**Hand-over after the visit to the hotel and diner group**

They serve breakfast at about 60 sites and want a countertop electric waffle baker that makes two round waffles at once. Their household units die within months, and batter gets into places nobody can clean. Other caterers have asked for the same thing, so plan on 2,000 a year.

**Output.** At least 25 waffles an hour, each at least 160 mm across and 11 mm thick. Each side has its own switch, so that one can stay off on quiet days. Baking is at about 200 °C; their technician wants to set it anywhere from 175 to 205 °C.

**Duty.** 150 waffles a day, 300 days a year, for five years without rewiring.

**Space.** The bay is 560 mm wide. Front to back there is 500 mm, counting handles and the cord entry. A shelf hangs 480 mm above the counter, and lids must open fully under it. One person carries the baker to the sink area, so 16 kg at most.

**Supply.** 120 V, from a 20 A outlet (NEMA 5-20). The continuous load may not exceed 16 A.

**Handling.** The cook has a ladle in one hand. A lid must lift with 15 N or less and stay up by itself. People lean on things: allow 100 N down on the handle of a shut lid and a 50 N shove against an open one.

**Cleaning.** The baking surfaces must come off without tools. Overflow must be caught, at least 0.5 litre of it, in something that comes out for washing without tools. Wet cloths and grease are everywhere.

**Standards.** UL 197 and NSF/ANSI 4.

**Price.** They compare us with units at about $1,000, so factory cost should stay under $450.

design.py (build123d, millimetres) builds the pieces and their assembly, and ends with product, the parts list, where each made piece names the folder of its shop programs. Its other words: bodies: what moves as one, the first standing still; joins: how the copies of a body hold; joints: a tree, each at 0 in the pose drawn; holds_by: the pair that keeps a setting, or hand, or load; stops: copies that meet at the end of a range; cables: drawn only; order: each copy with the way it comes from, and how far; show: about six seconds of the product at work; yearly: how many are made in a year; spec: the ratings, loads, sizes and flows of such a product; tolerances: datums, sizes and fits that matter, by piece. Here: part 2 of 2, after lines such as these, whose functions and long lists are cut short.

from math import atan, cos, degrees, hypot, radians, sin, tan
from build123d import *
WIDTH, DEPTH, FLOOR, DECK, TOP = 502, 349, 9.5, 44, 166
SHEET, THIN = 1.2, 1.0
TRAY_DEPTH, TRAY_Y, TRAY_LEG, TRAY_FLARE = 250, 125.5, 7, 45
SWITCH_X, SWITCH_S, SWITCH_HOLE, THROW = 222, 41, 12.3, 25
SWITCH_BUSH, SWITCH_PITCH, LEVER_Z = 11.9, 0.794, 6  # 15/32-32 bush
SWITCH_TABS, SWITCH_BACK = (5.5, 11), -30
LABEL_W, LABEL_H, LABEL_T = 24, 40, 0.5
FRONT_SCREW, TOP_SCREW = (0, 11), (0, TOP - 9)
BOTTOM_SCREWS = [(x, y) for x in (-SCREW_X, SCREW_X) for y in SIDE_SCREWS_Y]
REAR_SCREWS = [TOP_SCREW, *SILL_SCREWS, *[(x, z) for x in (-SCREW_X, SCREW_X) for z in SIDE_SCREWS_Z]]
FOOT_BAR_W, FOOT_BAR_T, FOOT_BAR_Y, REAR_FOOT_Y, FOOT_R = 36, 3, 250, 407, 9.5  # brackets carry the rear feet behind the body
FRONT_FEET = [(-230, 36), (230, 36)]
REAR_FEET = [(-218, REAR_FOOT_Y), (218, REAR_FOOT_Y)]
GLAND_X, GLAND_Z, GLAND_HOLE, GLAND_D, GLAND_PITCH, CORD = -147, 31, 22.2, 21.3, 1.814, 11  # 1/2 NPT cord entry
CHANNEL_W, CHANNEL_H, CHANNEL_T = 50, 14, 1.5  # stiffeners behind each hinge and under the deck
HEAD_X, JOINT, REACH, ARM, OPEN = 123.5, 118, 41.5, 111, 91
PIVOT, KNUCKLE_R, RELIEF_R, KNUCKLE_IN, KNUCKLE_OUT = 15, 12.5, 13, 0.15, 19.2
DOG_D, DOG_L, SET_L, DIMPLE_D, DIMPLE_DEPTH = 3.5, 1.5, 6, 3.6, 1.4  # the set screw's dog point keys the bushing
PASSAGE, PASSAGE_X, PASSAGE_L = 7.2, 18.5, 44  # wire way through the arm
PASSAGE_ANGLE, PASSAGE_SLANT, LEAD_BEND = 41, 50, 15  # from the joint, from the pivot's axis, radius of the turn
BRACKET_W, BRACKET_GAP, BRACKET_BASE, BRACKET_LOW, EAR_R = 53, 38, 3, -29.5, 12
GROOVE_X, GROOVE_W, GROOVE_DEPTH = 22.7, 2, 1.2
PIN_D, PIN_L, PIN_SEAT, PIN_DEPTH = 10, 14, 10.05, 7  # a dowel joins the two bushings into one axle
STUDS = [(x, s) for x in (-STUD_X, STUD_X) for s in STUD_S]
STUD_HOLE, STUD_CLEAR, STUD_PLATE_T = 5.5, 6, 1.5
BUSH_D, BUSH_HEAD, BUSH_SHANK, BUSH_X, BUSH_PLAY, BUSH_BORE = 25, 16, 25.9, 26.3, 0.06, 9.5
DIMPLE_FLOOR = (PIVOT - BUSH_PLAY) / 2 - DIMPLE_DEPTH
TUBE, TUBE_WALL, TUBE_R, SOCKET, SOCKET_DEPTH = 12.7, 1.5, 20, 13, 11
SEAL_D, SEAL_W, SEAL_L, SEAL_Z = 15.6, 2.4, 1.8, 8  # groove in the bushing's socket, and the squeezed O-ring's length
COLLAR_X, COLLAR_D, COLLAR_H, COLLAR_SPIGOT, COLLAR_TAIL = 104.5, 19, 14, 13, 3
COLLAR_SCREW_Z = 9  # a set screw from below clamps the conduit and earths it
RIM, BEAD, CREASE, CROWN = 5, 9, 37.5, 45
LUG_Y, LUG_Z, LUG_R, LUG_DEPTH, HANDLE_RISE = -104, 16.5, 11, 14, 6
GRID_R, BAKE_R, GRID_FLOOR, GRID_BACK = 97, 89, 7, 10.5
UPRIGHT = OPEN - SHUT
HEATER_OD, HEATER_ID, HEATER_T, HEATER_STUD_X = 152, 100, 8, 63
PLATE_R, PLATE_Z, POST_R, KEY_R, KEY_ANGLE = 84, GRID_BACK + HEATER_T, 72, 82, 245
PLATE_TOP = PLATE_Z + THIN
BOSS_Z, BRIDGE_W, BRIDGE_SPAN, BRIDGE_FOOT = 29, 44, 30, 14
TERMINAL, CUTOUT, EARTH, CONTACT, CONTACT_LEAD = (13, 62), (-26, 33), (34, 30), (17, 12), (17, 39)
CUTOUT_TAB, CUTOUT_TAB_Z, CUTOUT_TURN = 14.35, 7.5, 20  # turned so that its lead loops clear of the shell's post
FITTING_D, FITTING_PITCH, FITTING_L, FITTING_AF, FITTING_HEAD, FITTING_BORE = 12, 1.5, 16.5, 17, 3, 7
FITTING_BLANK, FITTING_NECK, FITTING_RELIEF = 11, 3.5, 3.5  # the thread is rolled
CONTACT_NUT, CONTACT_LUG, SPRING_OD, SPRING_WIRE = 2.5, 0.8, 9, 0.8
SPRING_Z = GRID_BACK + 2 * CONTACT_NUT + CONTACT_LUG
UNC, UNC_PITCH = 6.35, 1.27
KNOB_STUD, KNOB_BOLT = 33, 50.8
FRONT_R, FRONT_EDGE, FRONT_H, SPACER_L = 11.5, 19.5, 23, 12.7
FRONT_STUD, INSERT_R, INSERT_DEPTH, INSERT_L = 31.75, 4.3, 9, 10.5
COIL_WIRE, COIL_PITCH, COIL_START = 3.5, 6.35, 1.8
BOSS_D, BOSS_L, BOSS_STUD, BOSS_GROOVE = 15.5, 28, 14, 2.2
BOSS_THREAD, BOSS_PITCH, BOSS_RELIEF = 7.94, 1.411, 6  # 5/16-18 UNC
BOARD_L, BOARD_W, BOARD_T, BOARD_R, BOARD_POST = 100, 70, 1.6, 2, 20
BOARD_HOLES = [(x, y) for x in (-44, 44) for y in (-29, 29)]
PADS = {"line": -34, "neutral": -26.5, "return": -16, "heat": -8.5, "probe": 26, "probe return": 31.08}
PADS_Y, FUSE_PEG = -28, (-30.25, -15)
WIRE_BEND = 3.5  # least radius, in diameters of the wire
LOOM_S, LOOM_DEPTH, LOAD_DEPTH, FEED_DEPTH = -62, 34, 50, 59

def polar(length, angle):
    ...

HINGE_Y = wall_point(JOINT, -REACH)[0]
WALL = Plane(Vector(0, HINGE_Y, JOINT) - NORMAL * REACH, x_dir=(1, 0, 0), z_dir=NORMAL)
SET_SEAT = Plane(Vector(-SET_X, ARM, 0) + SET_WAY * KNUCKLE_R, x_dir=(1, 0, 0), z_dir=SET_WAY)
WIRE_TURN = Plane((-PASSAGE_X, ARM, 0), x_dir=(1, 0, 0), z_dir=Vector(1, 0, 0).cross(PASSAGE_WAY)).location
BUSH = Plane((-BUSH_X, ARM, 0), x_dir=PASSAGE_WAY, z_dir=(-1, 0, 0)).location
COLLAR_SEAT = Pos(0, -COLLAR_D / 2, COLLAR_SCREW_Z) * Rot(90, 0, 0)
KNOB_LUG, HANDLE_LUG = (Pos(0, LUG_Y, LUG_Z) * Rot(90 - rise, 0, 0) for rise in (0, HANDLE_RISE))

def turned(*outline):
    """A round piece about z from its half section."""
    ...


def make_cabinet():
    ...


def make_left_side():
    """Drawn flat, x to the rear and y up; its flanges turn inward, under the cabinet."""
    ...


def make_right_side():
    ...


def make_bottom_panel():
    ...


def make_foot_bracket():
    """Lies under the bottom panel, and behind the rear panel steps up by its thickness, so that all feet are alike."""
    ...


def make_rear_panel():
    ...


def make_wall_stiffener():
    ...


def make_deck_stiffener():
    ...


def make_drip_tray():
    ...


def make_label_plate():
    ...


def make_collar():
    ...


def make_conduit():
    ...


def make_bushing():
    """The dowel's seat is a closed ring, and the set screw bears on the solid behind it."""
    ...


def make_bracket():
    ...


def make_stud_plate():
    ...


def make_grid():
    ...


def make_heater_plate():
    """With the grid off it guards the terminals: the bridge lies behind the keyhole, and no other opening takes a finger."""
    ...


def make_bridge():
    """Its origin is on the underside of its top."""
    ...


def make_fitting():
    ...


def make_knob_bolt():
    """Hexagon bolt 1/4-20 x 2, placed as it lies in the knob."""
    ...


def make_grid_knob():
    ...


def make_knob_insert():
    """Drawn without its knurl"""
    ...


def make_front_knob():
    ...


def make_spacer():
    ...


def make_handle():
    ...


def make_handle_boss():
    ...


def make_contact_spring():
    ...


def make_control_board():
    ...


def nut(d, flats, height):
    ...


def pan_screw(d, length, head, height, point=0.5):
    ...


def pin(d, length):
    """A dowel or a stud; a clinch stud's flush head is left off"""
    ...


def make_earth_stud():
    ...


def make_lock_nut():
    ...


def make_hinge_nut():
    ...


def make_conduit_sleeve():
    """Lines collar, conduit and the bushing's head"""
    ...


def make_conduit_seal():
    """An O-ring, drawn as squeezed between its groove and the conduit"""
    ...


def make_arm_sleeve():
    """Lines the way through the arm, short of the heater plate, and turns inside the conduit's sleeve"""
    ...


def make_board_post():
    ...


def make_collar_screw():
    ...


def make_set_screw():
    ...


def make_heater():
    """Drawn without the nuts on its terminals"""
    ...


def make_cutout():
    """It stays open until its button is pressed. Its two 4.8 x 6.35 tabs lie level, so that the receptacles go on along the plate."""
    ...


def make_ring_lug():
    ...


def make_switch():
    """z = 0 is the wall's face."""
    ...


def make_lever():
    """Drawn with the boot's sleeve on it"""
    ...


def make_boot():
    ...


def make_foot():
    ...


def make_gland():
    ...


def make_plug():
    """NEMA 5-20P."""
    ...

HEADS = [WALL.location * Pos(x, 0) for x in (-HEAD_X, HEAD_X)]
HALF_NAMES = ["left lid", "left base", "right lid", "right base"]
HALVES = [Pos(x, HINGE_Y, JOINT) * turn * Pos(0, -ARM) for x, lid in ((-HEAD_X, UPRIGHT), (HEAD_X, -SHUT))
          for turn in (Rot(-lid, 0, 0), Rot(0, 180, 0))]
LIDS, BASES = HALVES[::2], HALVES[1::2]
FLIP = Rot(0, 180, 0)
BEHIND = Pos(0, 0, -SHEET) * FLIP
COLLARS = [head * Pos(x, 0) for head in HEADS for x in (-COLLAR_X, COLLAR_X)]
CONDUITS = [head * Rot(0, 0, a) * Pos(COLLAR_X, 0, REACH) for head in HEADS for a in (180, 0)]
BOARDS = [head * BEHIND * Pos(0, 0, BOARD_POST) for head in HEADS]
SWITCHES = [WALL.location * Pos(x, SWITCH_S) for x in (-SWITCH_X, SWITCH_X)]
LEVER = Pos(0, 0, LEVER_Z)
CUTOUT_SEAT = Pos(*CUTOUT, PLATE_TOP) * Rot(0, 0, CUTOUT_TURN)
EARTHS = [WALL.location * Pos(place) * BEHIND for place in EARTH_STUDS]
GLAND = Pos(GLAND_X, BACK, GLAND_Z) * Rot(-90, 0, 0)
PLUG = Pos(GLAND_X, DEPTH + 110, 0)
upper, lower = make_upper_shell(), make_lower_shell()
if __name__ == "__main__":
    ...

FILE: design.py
    grid, plate, bridge, heater = make_grid(), make_heater_plate(), make_bridge(), make_heater()
    knob, bolt, handle, boss, bushing = make_grid_knob(), make_knob_bolt(), make_handle(), make_handle_boss(), make_bushing()
    bracket, lock_nut, panel_screw = make_bracket(), make_lock_nut(), pan_screw(3.5, 9.5, 6.6, 2.9, point=2.8)

    clinch_nut = turned((2, -0.9), (2.7, -0.9), (2.7, 0), (3.95, 0), (3.95, 2), (2, 2))
    assembly = Compound(children=[
        Pos() * make_cabinet(),  # Cabinet-1
        Plane.YZ.offset(-WIDTH / 2) * make_left_side(),  # Left side-1
        Plane.YZ.offset(WIDTH / 2) * make_right_side(),  # Right side-1
        *[Pos(x, 0, DECK) * BEHIND * make_deck_stiffener() for x in (-HEAD_X, HEAD_X)],  # Deck stiffener
        *[head * BEHIND * make_wall_stiffener() for head in HEADS],  # Wall stiffener
        Pos(0, 0, FLOOR) * make_bottom_panel(),  # Bottom panel-1
        Plane.XZ.offset(-DEPTH) * make_rear_panel(),  # Rear panel-1
        Pos(0, TRAY_Y, DECK) * make_drip_tray(),  # Drip tray-1
        Pos(*FRONT_SCREW, FLOOR - SHEET) * FLIP * panel_screw,  # Panel screw-1
        *[Pos(x, y, FLOOR) * FLIP * panel_screw for x, y in BOTTOM_SCREWS],  # Panel screw
        *[Pos(x, DEPTH, z) * Rot(-90, 0, 0) * panel_screw for x, z in REAR_SCREWS],  # Panel screw
        *[Pos(x, 0, FLOOR) * make_foot_bracket() for x, y in REAR_FEET],  # Foot bracket
        *[Pos(x, y, FLOOR + t) * clinch_nut for feet, t in ((FRONT_FEET, SHEET), (REAR_FEET, FOOT_BAR_T)) for x, y in feet],  # Foot nut
        *[Pos(x, y, FLOOR) * make_foot() for x, y in FRONT_FEET + REAR_FEET],  # Foot
        *[place * make_collar() for place in COLLARS],  # Collar
        *[place * COLLAR_SEAT * Pos(0, 0, (TUBE - COLLAR_D) / 2 + 3) * make_collar_screw() for place in COLLARS],  # Collar screw
        *[place * make_conduit() for place in CONDUITS],  # Conduit
        *[place * make_conduit_sleeve() for place in CONDUITS],  # Conduit sleeve
        *[half * WIRE_TURN * make_arm_sleeve() for half in HALVES],  # Arm sleeve
        *[head * bracket for head in HEADS],  # Hinge bracket
        *[head * Pos(0, 0, BRACKET_BASE) * make_stud_plate() for head in HEADS],  # Stud plate
        *[head * Pos(x, s, BRACKET_BASE + STUD_PLATE_T) * FLIP * pin(5, 16) for head in HEADS for x, s in STUDS],  # Hinge stud
        *[head * Pos(x, s, -CHANNEL_T) * BEHIND * make_hinge_nut() for head in HEADS for x, s in STUDS],  # Hinge nut
        *[lid * upper for lid in LIDS],  # Upper shell
        *[base * lower for base in BASES],  # Lower shell
        *[half * BUSH * bushing for half in HALVES],  # Hinge bushing
        *[half * BUSH * Pos(0, 0, SEAL_Z) * make_conduit_seal() for half in HALVES],  # Conduit seal
        *[base * Pos(-PIN_L / 2, ARM) * Rot(0, 90, 0) * pin(PIN_D, PIN_L) for base in BASES],  # Hinge pin
        *[half * SET_SEAT.location * Pos(0, 0, DIMPLE_FLOOR + SET_L - KNUCKLE_R) * make_set_screw() for half in HALVES],  # Set screw
        *[half * grid for half in HALVES],  # Grid
        *[half * Pos(0, 0, CROWN) * knob for half in HALVES],  # Grid knob
        *[half * Pos(0, 0, CROWN) * bolt for half in HALVES],  # Knob bolt
        *[half * Pos(0, 0, GRID_BACK) * heater for half in HALVES],  # Ring heater
        *[half * Pos(0, 0, PLATE_Z) * plate for half in HALVES],  # Heater plate
        *[half * Pos(0, 0, BOSS_Z - THIN) * bridge for half in HALVES],  # Bridge
        *[half * Pos(0, 0, BOSS_Z - THIN) * make_fitting() for half in HALVES],  # Fitting
        *[half * Pos(x, 0, PLATE_TOP) * lock_nut for half in HALVES for x in (-HEATER_STUD_X, HEATER_STUD_X)],  # Heater nut
        *[half * CUTOUT_SEAT * make_cutout() for half in HALVES],  # Thermal cut-out
        *[half * Pos(*CUTOUT, PLATE_Z) * FLIP * lock_nut for half in HALVES],  # Cut-out nut
        *[half * Pos(*EARTH, PLATE_Z) * pin(4, 8) for half in HALVES],  # Plate earth stud
        *[half * Pos(*EARTH, PLATE_TOP) * lock_nut for half in HALVES],  # Earth nut
        *[half * Pos(*CONTACT, GRID_BACK + 20.2) * pan_screw(5, 20, 9.5, 3.7) for half in HALVES],  # Contact screw
        *[half * Pos(*CONTACT, z) * nut(5, 8, CONTACT_NUT) for half in HALVES for z in (SPRING_Z - CONTACT_NUT, GRID_BACK)],  # Contact nut
        *[base * Pos(*CONTACT, GRID_BACK + CONTACT_NUT) * make_ring_lug() for base in BASES],  # Temperature probe
        *[lid * Pos(*CONTACT, GRID_BACK + CONTACT_NUT) * make_ring_lug() for lid in LIDS],  # Earth lug
        *[half * Pos(*CONTACT, SPRING_Z) * make_contact_spring() for half in HALVES],  # Contact spring
        *[lid * HANDLE_LUG * boss for lid in LIDS],  # Handle boss
        *[lid * HANDLE_LUG * handle for lid in LIDS],  # Coil handle
        *[base * KNOB_LUG * make_spacer() for base in BASES],  # Spacer
        *[base * KNOB_LUG * Pos(0, 0, SPACER_L) * make_front_knob() for base in BASES],  # Front knob
        *[base * KNOB_LUG * Pos(0, 0, SPACER_L) * make_knob_insert() for base in BASES],  # Knob insert
        *[base * KNOB_LUG * Pos(0, 0, SPACER_L + INSERT_DEPTH) * FLIP * pin(UNC, FRONT_STUD) for base in BASES],  # Front stud
        *[place * make_switch() for place in SWITCHES],  # Power switch
        *[place * LEVER * make_lever() for place in SWITCHES],  # Switch lever
        *[place * make_label_plate() for place in SWITCHES],  # Label plate
        *[place * Pos(0, 0, LABEL_T) * make_boot() for place in SWITCHES],  # Switch boot
        *[board * make_control_board() for board in BOARDS],  # Control board
        *[board * Pos(x, y, -BOARD_POST) * make_board_post() for board in BOARDS for x, y in BOARD_HOLES],  # Board post
        *[board * Pos(x, y, BOARD_T) * pan_screw(3, 6, 5.6, 2.4) for board in BOARDS for x, y in BOARD_HOLES],  # Board screw
        *[place * make_earth_stud() for place in EARTHS],  # Earth stud
        *[place * Pos(0, 0, 1) * lock_nut for place in EARTHS],  # Earth nut
        GLAND * make_gland(),  # Strain relief-1
        GLAND * BEHIND * nut(GLAND_D, 26, 5),  # Strain relief nut-1
        PLUG * make_plug(),  # Plug-1
    ])


def copies(name, first, count):
    return [f"{name}-{first + k}" for k in range(count)]


def way(place, *direction):
    """A direction of that place, in the product's frame."""
    return (place * Pos(*direction)).position - place.position


def put(names, place=Pos(), direction=(0, 0, 1), travel=40):
    return {"put": [names] if isinstance(names, str) else names, "from": way(place, *direction), "travel": travel}


def threaded(*names):
    return {"put": list(names), "in_place": "threaded"}


def half_copies(n):
    """All that turns with half n: odd ones are lids."""
    head = (n + 1) // 2
    each = ["Hinge bushing", "Set screw", "Grid", "Grid knob", "Knob bolt", "Ring heater", "Heater plate",
            "Bridge", "Fitting", "Thermal cut-out", "Cut-out nut", "Plate earth stud", "Earth nut", "Contact screw", "Contact spring", "Arm sleeve",
            "Conduit seal"]
    own = ["Upper shell", "Handle boss", "Coil handle", "Earth lug"] if n % 2 else [
        "Lower shell", "Temperature probe", "Spacer", "Front knob", "Knob insert", "Front stud", "Hinge pin"]
    return ([f"{name}-{n}" for name in each] + [f"{name}-{head}" for name in own] + copies("Heater nut", 2 * n - 1, 2)
            + copies("Contact nut", 2 * n - 1, 2))


def half_steps(n):
    """Pins a bare shell in the bracket, then wires and fills it there; a lid is swung open for this."""
    head, half, inward = (n + 1) // 2, HALVES[n - 1], (0, 0, -1)
    heating = [put(f"Heater plate-{n}", half), put(f"Bridge-{n}", half), put(f"Plate earth stud-{n}", half, inward),
               put(f"Earth nut-{n}", half), put(f"Ring heater-{n}", half, inward), put(copies("Heater nut", 2 * n - 1, 2), half),
               put(f"Thermal cut-out-{n}", half), put(f"Cut-out nut-{n}", half, inward), put(f"Contact screw-{n}", half),
               *[put(name, half, inward) for name in (f"Contact spring-{n}", f"Contact nut-{2 * n - 1}",
                 f"Earth lug-{head}" if n % 2 else f"Temperature probe-{head}", f"Contact nut-{2 * n}")]]
    lug = half * (HANDLE_LUG if n % 2 else KNOB_LUG)
    if n % 2:
        front = [put(f"Handle boss-{head}", lug),
                 {**put(f"Coil handle-{head}", lug, travel=30), "lead": COIL_PITCH, "at": lug.position}]
    else:
        front = [put(f"Front stud-{head}", lug), put(f"Spacer-{head}", lug),
                 {"group": f"front knob {head}", "steps": [put(f"Knob insert-{head}"), put(f"Front knob-{head}", lug)]},
                 put(f"@front knob {head}", lug)]
    return [put(f"Hinge bushing-{n}", half * BUSH), put(f"Set screw-{n}", half * SET_SEAT.location, travel=10),
            threaded(f"Conduit seal-{n}"),  # it is folded to pass the socket's mouth, and opens into its groove
            # the heater unit is wired and sleeved first; a draw wire pulls its leads out through arm and bushing as it goes in
            {"group": f"heating {n}", "steps": heating}, threaded(f"Arm sleeve-{n}"), put(f"@heating {n}", half, inward, 60),
            put(f"Fitting-{n}", half, inward), put(f"Grid-{n}", half, inward),
            {"group": f"knob {n}", "steps": [put(f"Knob bolt-{n}"), put(f"Grid knob-{n}", half)]}, put(f"@knob {n}", half), *front,
            # the conduit is lined while it is loose and empty, and then slides up the leads
            {"group": f"conduit {n}", "steps": [put(f"Conduit-{n}"), threaded(f"Conduit sleeve-{n}")]}, put(f"@conduit {n}", half * BUSH)]

def head_steps(h):
    head, lid, base = HEADS[h - 1], 2 * h - 1, 2 * h
    swung = {"turn": {"at": (0, HINGE_Y, JOINT), "axis": (1, 0, 0), "angle": UPRIGHT}} if h == 1 else {}
    return [{"group": f"head {h}", "steps": [
        put(f"Hinge bracket-{h}"),
        {"group": f"stud plate {h}", "steps": [put(f"Stud plate-{h}"), put(copies("Hinge stud", 4 * h - 3, 4), head)]},
        {"put": [f"@stud plate {h}"], "path": [way(head, 0, 0, 15.5), way(head, 0, 80, 0)]},
        put(f"Lower shell-{h}", head, travel=80), *half_steps(base),
        put(f"Upper shell-{h}", travel=80) | swung, put(f"Hinge pin-{h}", head, (-1, 0, 0)), *half_steps(lid)]},
        # leads and sleeves are drawn through the collars from behind
        put(f"@head {h}", head, travel=80), put(copies("Hinge nut", 4 * h - 3, 4), head, (0, 0, -1), 15),
        put(copies("Collar screw", lid, 2), head, (0, -1, 0), 10)]


def wire(d, colour, *legs):
    """legs: (body, place, corners in that place). Each corner is an arc of WIRE_BEND diameters, or of the radius after its x, y, z."""
    corners = [(body, (place * Pos(*p[:3])).position, max([WIRE_BEND * d, *p[3:]])) for body, place, points in legs for p in points]
    ways = [(b[1] - a[1]).normalized() for a, b in zip(corners, corners[1:])]
    through = [[*corners[0][:2], ways[0]]]
    for (body, p, radius), a, b in zip(corners[1:], ways, ways[1:]):
        cut = max(radius * tan(radians(a.get_angle(b) / 2)), 2)
        middle = p + (b - a) * cut / (2 + (a + b).length)
        through += [[body, p - a * cut, a], [body, middle, (a + b).normalized()], [body, p + b * cut, b]]
    return {"d": d, "finish": f"{colour} rubber", "through": [*through, [*corners[-1][:2], ways[-1]]]}


def back(leg):
    return *leg[:2], leg[2][::-1]


def on_wall(*corners):
    return "frame", WALL.location, corners


def from_pad(h, name, s, *corners):
    """Straight out of a terminal of board h and down the wall as far as s."""
    x, _, n = (HEADS[h].inverse() * BOARDS[h] * Pos(PADS[name], PADS_Y, BOARD_T + 3)).position
    return "frame", HEADS[h], [(x, PADS_Y, n), (x, s, n), *[(x, *p) for p in corners]]


def from_tab(h, pole, end, depth):
    """Straight off a tab of switch h, with room for its receptacle; the line takes the outer pole."""
    x, y = (1 - 2 * h) * pole * SWITCH_TABS[0], end * SWITCH_TABS[1]
    return "frame", SWITCHES[h], [(x, y, SWITCH_BACK), (x, y, -depth)]


def lead(n, d, colour, lane, pad, *ends):
    """A wire from a terminal of the board, or from an earth stud, through collar, conduit, bushing and arm into half n.
    It twists along the conduit's straight."""
    u, v, h, side = lane.X, lane.Y, n // 2, 1 if n % 2 else -1
    x, y = side * (COLLAR_X + u), side * v
    if pad:  # the leads run as a loom under the board and up to the collar
        s, depth = LOOM_S - u, LOOM_DEPTH + y
        start, behind = from_pad(h, pad, PADS_Y - 12, (s, -depth)), [(x, s, -depth), (x, y, -depth)]
    else:  # from an outer collar the earth lead runs above the board
        run = [(-side * along, -2, z) for along, z in ((16, 5.5), (36, 24), (125, 24))] if n in (0, 3) else [(0, -16, 5.5)]
        start, behind = ("frame", EARTHS[h + 1], [(0, -2, 5.5), *run]), [(x, y, -25)]
    conduit = [(x, y, REACH + u, TUBE_R + u), (side * (COLLAR_X - TUBE_R - 8), y, REACH + u)]
    turn = Vector(-u * tan(radians(PASSAGE_SLANT / 2)), u, v)
    arm = [(-16, u, v), (*turn, LEAD_BEND - u), tuple(turn + polar(PASSAGE_L, PASSAGE_SLANT))]
    body, half = HALF_NAMES[n], HALVES[n]
    return wire(d, colour, start, ("frame", HEADS[h], behind + conduit), (body, half * WIRE_TURN, arm), (body, half, ends))

def wiring():
    entry = ("frame", GLAND, [(0, 0, -14), (0, 0, -34)])
    wires = [wire(CORD, "black", ("frame", PLUG, [(0, -20, 14), (0, -35, 14)]), ("frame", GLAND, [(0, 0, 28), (0, 0, -14)])),
             wire(3.5, "green", entry, on_wall((0, LOOM_S, -50)), ("frame", EARTHS[0], [(0, -24, 5.5), (0, -2, 5.5)]))]
    for pole, colour, pad in ((-1, "black", "line"), (1, "white", "neutral")):
        feed, load = FEED_DEPTH - 2 * pole, LOAD_DEPTH - 2 * pole
        wires += [wire(3.5, colour, entry, back(from_tab(0, pole, -1, feed))),
                  wire(3.5, colour, from_tab(0, pole, -1, feed), back(from_tab(1, pole, -1, feed)))]
        wires += [wire(3, colour, from_tab(h, pole, 1, load), back(from_pad(h, pad, PADS_Y - 21, (PADS_Y - 21, -load)))) for h in (0, 1)]
    post, stud, lug = PLATE_Z + 9, PLATE_TOP + 4.5, GRID_BACK + CONTACT_NUT + CONTACT_LUG / 2
    to_tab = lambda side, run: [tuple((CUTOUT_SEAT * Pos(side * x, 0, CUTOUT_TAB_Z)).position) for x in (CUTOUT_TAB + run, CUTOUT_TAB)]
    to_lug = lambda dx: [(CONTACT_LEAD[0] + dx, CONTACT_LEAD[1] + dy, z) for dy, z in ((5.5, PLATE_TOP + 5), (-5.4, lug), (-10, lug))]
    for n, half in enumerate(HALVES):
        inside = HALF_NAMES[n], half
        wires += [lead(n, 2.4, "red", polar(1.4, 0), "heat", (1, 72, 27), *to_tab(1, 14)),
                  wire(2.4, "red", (*inside, [*to_tab(-1, 16)[::-1], (-60, 40, 27), (-TERMINAL[0], TERMINAL[1], post)])),
                  lead(n, 2.4, "white", polar(1.4, 120), "return", (12, 74, post), (*TERMINAL, post)),
                  lead(n, 2.4, "green", polar(1.4, 240), None, (26, 70, stud), (44, 46, stud), (EARTH[0] + 1, EARTH[1] + 2, stud))]
        if n % 2:
            wires += [lead(n, 1.2, "grey", polar(2.2, lane), pad, (18 + dx, 74, 29), (23 + dx, 62, 29), (CONTACT_LEAD[0] + dx, 51, PLATE_TOP + 5), *to_lug(dx))
                      for lane, pad, dx in ((60, "probe", -0.7), (180, "probe return", 0.7))]
        else:  # a sprung contact bonds the upper grid, besides its seat on the earthed heater
            wires.append(wire(2.4, "green", (*inside, [(EARTH[0], EARTH[1] + 2, stud), (EARTH[0] + 2, 58, stud), (CONTACT_LEAD[0], 58, PLATE_TOP + 5), *to_lug(0)])))
    return wires


def hinge(name, x, span, **more):
    return {"name": name, "type": "hinge", "on": "frame", "moves": name, "at": [x, HINGE_Y, JOINT], "axis": [-1, 0, 0],
            "range": span, **more}


def thread(male, d, pitch, start, end):
    """start and end are points, or heights on z."""
    start, end = (p if isinstance(p, (tuple, Vector)) else (0, 0, p) for p in (start, end))
    return {"male": male, "d": d, "pitch": pitch, "from": start, "to": end}


def shell_threads(lug, d, pitch):
    return [(False, d, pitch, lug.position, (lug * Pos(0, 0, -LUG_DEPTH)).position),
            (False, FITTING_D, FITTING_PITCH, BOSS_Z + FITTING_RELIEF, CROWN)]


def made(folder, material="stainless steel 304", finish="stainless steel", threads=()):
    return {"folder": folder, "material": material, "finish": finish, "threads": [thread(*t) for t in threads]}


def bought(name, material="stainless steel 304", finish="stainless steel", threads=(), **more):
    if threads:
        more["threads"] = [thread(*t) for t in threads]
    return {"bought": name, "material": material, "finish": finish, **more}


LOCK_NUT = bought("nut M4 with captive toothed lock washer", threads=[(False, 4, 0.7, 0.8, 4)])
SWITCH = "toggle switch, two-pole, 125 V 20 A"
BEHIND_WALL = dict(place=WALL.location, direction=(0, 0, -1), travel=25)

product = {
    "name": "Commercial double waffle baker",
    "yearly": 2000,
    "pieces": {
        "Cabinet": made("cabinet"),
        "Left side": made("left_side"),
        "Right side": made("right_side"),
        "Bottom panel": made("bottom_panel"),
        "Rear panel": made("rear_panel"),
        "Wall stiffener": made("wall_stiffener"),
        "Deck stiffener": made("deck_stiffener"),
        "Foot bracket": made("foot_bracket"),
        "Drip tray": made("drip_tray"),
        "Label plate": made("label_plate", "aluminium 5052-H32", "aluminium"),
        "Collar": made("collar", threads=[(False, 3, 0.5, COLLAR_SEAT.position, (0, -SOCKET / 2, COLLAR_SCREW_Z))]),
        "Conduit": made("conduit"),
        "Hinge bracket": made("hinge_bracket", "aluminium A380", "aluminium"),
        "Stud plate": made("stud_plate"),
        "Hinge bushing": made("hinge_bushing", "stainless steel 303"),
        "Upper shell": made("upper_shell", "aluminium A380", "polished aluminium", shell_threads(HANDLE_LUG, BOSS_THREAD, BOSS_PITCH)),
        "Lower shell": made("lower_shell", "aluminium A380", "polished aluminium", shell_threads(KNOB_LUG, UNC, UNC_PITCH)),
        "Grid": made("grid", "aluminium A380", "dark grey paint"),  # the coat is PTFE
        "Heater plate": made("heater_plate", "stainless steel 430"),
        "Bridge": made("bridge", "stainless steel 430"),
        "Fitting": made("fitting", threads=[(True, FITTING_D, FITTING_PITCH, FITTING_NECK, FITTING_L)]),
        "Grid knob": made("grid_knob", "bakelite", "black plastic"),
        "Front knob": made("front_knob", "bakelite", "black plastic"),
        "Spacer": made("spacer"),
        "Handle boss": made("handle_boss", "stainless steel 17-4 PH", threads=[(True, BOSS_THREAD, BOSS_PITCH, -2, -BOSS_STUD)]),
        "Coil handle": made("coil_handle", "spring steel", "chrome"),
        "Contact spring": made("contact_spring"),
        "Control board": made("control_board", "FR4", "green"),
        "Panel screw": {"bought": "TAPPING 3.5x9.5"},
        "Foot nut": bought("CLINCH M4", "stainless steel 420"),  # clinch parts are hardened, to bite into stainless sheet
        "Hinge stud": bought("STUD M5x16", "stainless steel 420"),
        "Plate earth stud": bought("STUD M4x8", "stainless steel 420"),
        "Hinge nut": {"bought": "ISO7040 M5"},
        "Hinge pin": bought("ISO2338 10x14", "stainless steel 420"),  # hardened, to ISO 8734
        # thread lock for 230 C on set screws, collar screws, handle bosses and front studs
        "Set screw": bought("dog-point set screw M5 x 6, ISO 4028, thread lock", threads=[(True, 5, 0.8, 0, DOG_L + 0.5 - SET_L)]),
        "Collar screw": bought("ISO4026 M3x3"),
        "Contact screw": bought("ISO7045 M5x20"),
        "Contact nut": bought("ISO4035 M5", "aluminium 6061-T6", "aluminium"),
        "Board screw": {"bought": "ISO7045 M3x6"},
        "Heater nut": LOCK_NUT,
        "Cut-out nut": LOCK_NUT,
        "Earth nut": LOCK_NUT,
        "Earth lug": bought("ring terminal M5, high temperature", "brass C260", "nickel"),
        "Conduit sleeve": bought("silicone-coated glass sleeving 8 x 0.5, 4 kV, 250 C", "silicone", "white rubber"),
        "Arm sleeve": bought("silicone-coated glass sleeving 6 x 0.4, 4 kV, 250 C", "silicone", "white rubber"),
        "Conduit seal": bought("O-ring 12.42 x 1.78, FKM, 200 C", "rubber", "black rubber"),
        "Earth stud": bought("weld stud M4x10", threads=[(True, 4, 0.7, 1, 10)]),
        "Board post": bought("weld standoff M3 x 20", threads=[(False, 3, 0.5, BOARD_POST, 10)]),
        "Knob bolt": bought("hexagon bolt 1/4-20 x 2, fully threaded", threads=[(True, UNC, UNC_PITCH, 0, -KNOB_STUD)]),
        "Front stud": bought("threaded stud 1/4-20 x 1 1/4", threads=[(True, UNC, UNC_PITCH, 0, FRONT_STUD)]),
        "Knob insert": bought("knurled mould-in insert 1/4-20, blind", "brass C360", "brass", [(False, UNC, UNC_PITCH, 0, INSERT_DEPTH)]),
        "Foot": bought("rubber foot 19 x 9.5 with M4 stud", "rubber", "black rubber", [(True, 4, 0.7, 0, 8)]),
        "Ring heater": bought("ring heater 120 V 448 W", grams=350, threads=[
            (True, 4, 0.7, (x, 0, HEATER_T), (x, 0, HEATER_T + 7)) for x in (-HEATER_STUD_X, HEATER_STUD_X)]),
        "Thermal cut-out": bought("ceramic thermal cut-out, manual reset, 300 C 125 V 10 A, M4 stud", "ceramic", "white", [(True, 4, 0.7, 0, -5)], grams=8),
        "Temperature probe": bought("Pt1000 temperature sensor in a ring lug"),
        "Power switch": bought(SWITCH, "bakelite", "black plastic", [(True, SWITCH_BUSH, SWITCH_PITCH, -SHEET, 5.5)], grams=35),
        "Switch lever": bought(SWITCH, "brass C360", "dark grey rubber"),
        "Switch boot": bought("toggle boot with hexagon nut 15/32-32", "brass C360", "dark grey rubber", [(False, SWITCH_BUSH, SWITCH_PITCH, 0, 7)]),
        "Strain relief": bought("liquid-tight cable gland 1/2 NPT", "PA6", "black plastic", [(True, GLAND_D, GLAND_PITCH, 0, -10)]),
        "Strain relief nut": bought("lock nut 1/2 NPT", "PA6", "black plastic", [(False, GLAND_D, GLAND_PITCH, 0, 5)]),
        "Plug": bought("mains plug NEMA 5-20P 125 V 20 A", "PVC", "black plastic", grams=60),
    },
    "bodies": {"frame": ["Cabinet-1"], **{name: half_copies(k + 1) for k, name in enumerate(HALF_NAMES)},
               "left switch": ["Switch lever-1"], "right switch": ["Switch lever-2"]},
    "joins": [
        *[[name, "Cabinet-1", "weld"] for name in ("Left side-1", "Right side-1")],  # spot welds
        *[[name, "Cabinet-1", "weld"] for name in copies("Wall stiffener", 1, 2) + copies("Deck stiffener", 1, 2)],  # spot welds
        *[[name, "Cabinet-1", "weld"] for name in copies("Collar", 1, 4)],  # TIG, from behind
        *[[name, "Cabinet-1", "weld"] for name in copies("Board post", 1, 8) + copies("Earth stud", 1, 3)],  # stud welds
        *[[f"Bridge-{n}", f"Heater plate-{n}", "weld"] for n in (1, 2, 3, 4)],  # spot welds
        *[[f"Plate earth stud-{n}", f"Heater plate-{n}", "press"] for n in (1, 2, 3, 4)],  # clinched, as are hinge studs and foot nuts
        *[[f"Grid knob-{n}", f"Knob bolt-{n}", "overmould"] for n in (1, 2, 3, 4)],
        *[[f"Front knob-{h}", f"Knob insert-{h}", "overmould"] for h in (1, 2)],
        *[[f"Coil handle-{h}", f"Handle boss-{h}", "press"] for h in (1, 2)],  # screwed home against the lug; the neck springs onto the boss
        *[[f"Hinge stud-{k + 1}", f"Stud plate-{k // 4 + 1}", "press"] for k in range(8)],
        *[[name, "Bottom panel-1", "press"] for name in copies("Foot nut", 1, 2)],
        *[[f"Foot nut-{k + 2}", f"Foot bracket-{k}", "press"] for k in (1, 2)],
        *[[name, "Bottom panel-1", "weld"] for name in copies("Foot bracket", 1, 2)],  # spot welds
        *[[f"Conduit seal-{n}", f"Hinge bushing-{n}", "press"] for n in (1, 2, 3, 4)],
        ["Drip tray-1", "Cabinet-1", "rests"],  # it slides out forward, and its rim lifts the knobs as it passes
    ],
    "joints": [
        hinge("left lid", -HEAD_X, [-OPEN, 0]),
        hinge("left base", -HEAD_X, [0, OPEN]),
        hinge("right lid", HEAD_X, [0, OPEN]),
        hinge("right base", HEAD_X, [0, OPEN], after={"right lid": OPEN}),
        *[{"name": name, "type": "hinge", "on": "frame", "moves": name, "at": (SWITCHES[k] * LEVER).position, "axis": [1, 0, 0],
           "range": [-THROW, 0], "holds_by": [f"Switch lever-{k + 1}", f"Power switch-{k + 1}"]}
          for k, name in enumerate(("left switch", "right switch"))],
    ],
    "stops": [
        {"joint": "left lid", "at": 0, "between": ["Upper shell-1", "Hinge bracket-1"]},
        {"joint": "left lid", "at": -OPEN, "between": ["Grid-1", "Grid-2"]},
        {"joint": "left base", "at": 0, "between": ["Grid knob-2", "Drip tray-1"]},
        {"joint": "left base", "at": OPEN, "between": ["Grid-2", "Grid-1"]},
        {"joint": "right lid", "at": 0, "between": ["Grid-3", "Grid-4"]},
        {"joint": "right lid", "at": OPEN, "between": ["Upper shell-2", "Hinge bracket-2"]},
        {"joint": "right base", "at": 0, "between": ["Grid knob-4", "Drip tray-1"]},
        {"joint": "right base", "at": OPEN, "between": ["Grid-4", "Grid-3"]},
    ],
    "cables": wiring(),
    "order": [
        put("Cabinet-1"), put(copies("Deck stiffener", 1, 2), direction=(0, 1, 0), travel=260),
        put(copies("Wall stiffener", 1, 2), **BEHIND_WALL), put(copies("Collar", 1, 4), WALL.location),
        put(copies("Board post", 1, 8) + copies("Earth stud", 1, 3), **BEHIND_WALL),
        put("Left side-1", direction=(-1, 0, 0)), put("Right side-1", direction=(1, 0, 0)),
        put("Drip tray-1", direction=(0, -1, 0), travel=260), *head_steps(1), *head_steps(2),
        *[put([f"Power switch-{h}", f"Switch lever-{h}"], **BEHIND_WALL | {"travel": 30}) for h in (1, 2)],
        put(copies("Label plate", 1, 2), WALL.location), put(copies("Switch boot", 1, 2), WALL.location),
        put(copies("Earth nut", 5, 3), **BEHIND_WALL), put(copies("Control board", 1, 2), **BEHIND_WALL),
        put(copies("Board screw", 1, 8), **BEHIND_WALL),
        {"group": "bottom", "steps": [
            put("Bottom panel-1"), put(copies("Foot bracket", 1, 2), FLIP),
            put(copies("Foot nut", 1, 4)), put(copies("Foot", 1, 4), FLIP),
            put("Strain relief-1", GLAND), put("Strain relief nut-1", GLAND * FLIP)]},
        put("@bottom", GLAND, travel=360), put(copies("Panel screw", 1, 7), FLIP, travel=12),
        # the rear panel comes from above, between the body and the foot brackets' step
        put("Rear panel-1"), put(copies("Panel screw", 8, 7), GLAND), put("Plug-1"),
    ],
    "show": [
        {"move": {"left switch": -THROW, "right switch": -THROW}, "seconds": 0.5},
        {"move": {"left lid": -OPEN}, "seconds": 1.3},
        {"move": {"right lid": OPEN}, "seconds": 1.3},
        {"move": {"right lid": 0}, "seconds": 1.3},
        {"move": {"left lid": 0}, "seconds": 1.3},
        {"move": {"left switch": 0, "right switch": 0}, "seconds": 0.5},
    ],
    "tolerances": {
        "Hinge bracket": {"features": [{"at": [GROOVE_X, 0, REACH], "d": PIVOT, "size": "H7", "ra": 0.8}]},
        "Hinge bushing": {"features": [{"at": [-(PIVOT - BUSH_PLAY) / 2, 0, -4], "size": "h8", "ra": 0.8}]},
    },
    "spec": {"size": [WIDTH, None, 428], "volts": 120, "watts": 1800,
             "hot": {name: 285 for name in copies("Ring heater", 1, 4)}},  # highest setting 215 C, overshoot 20, seat 50
}
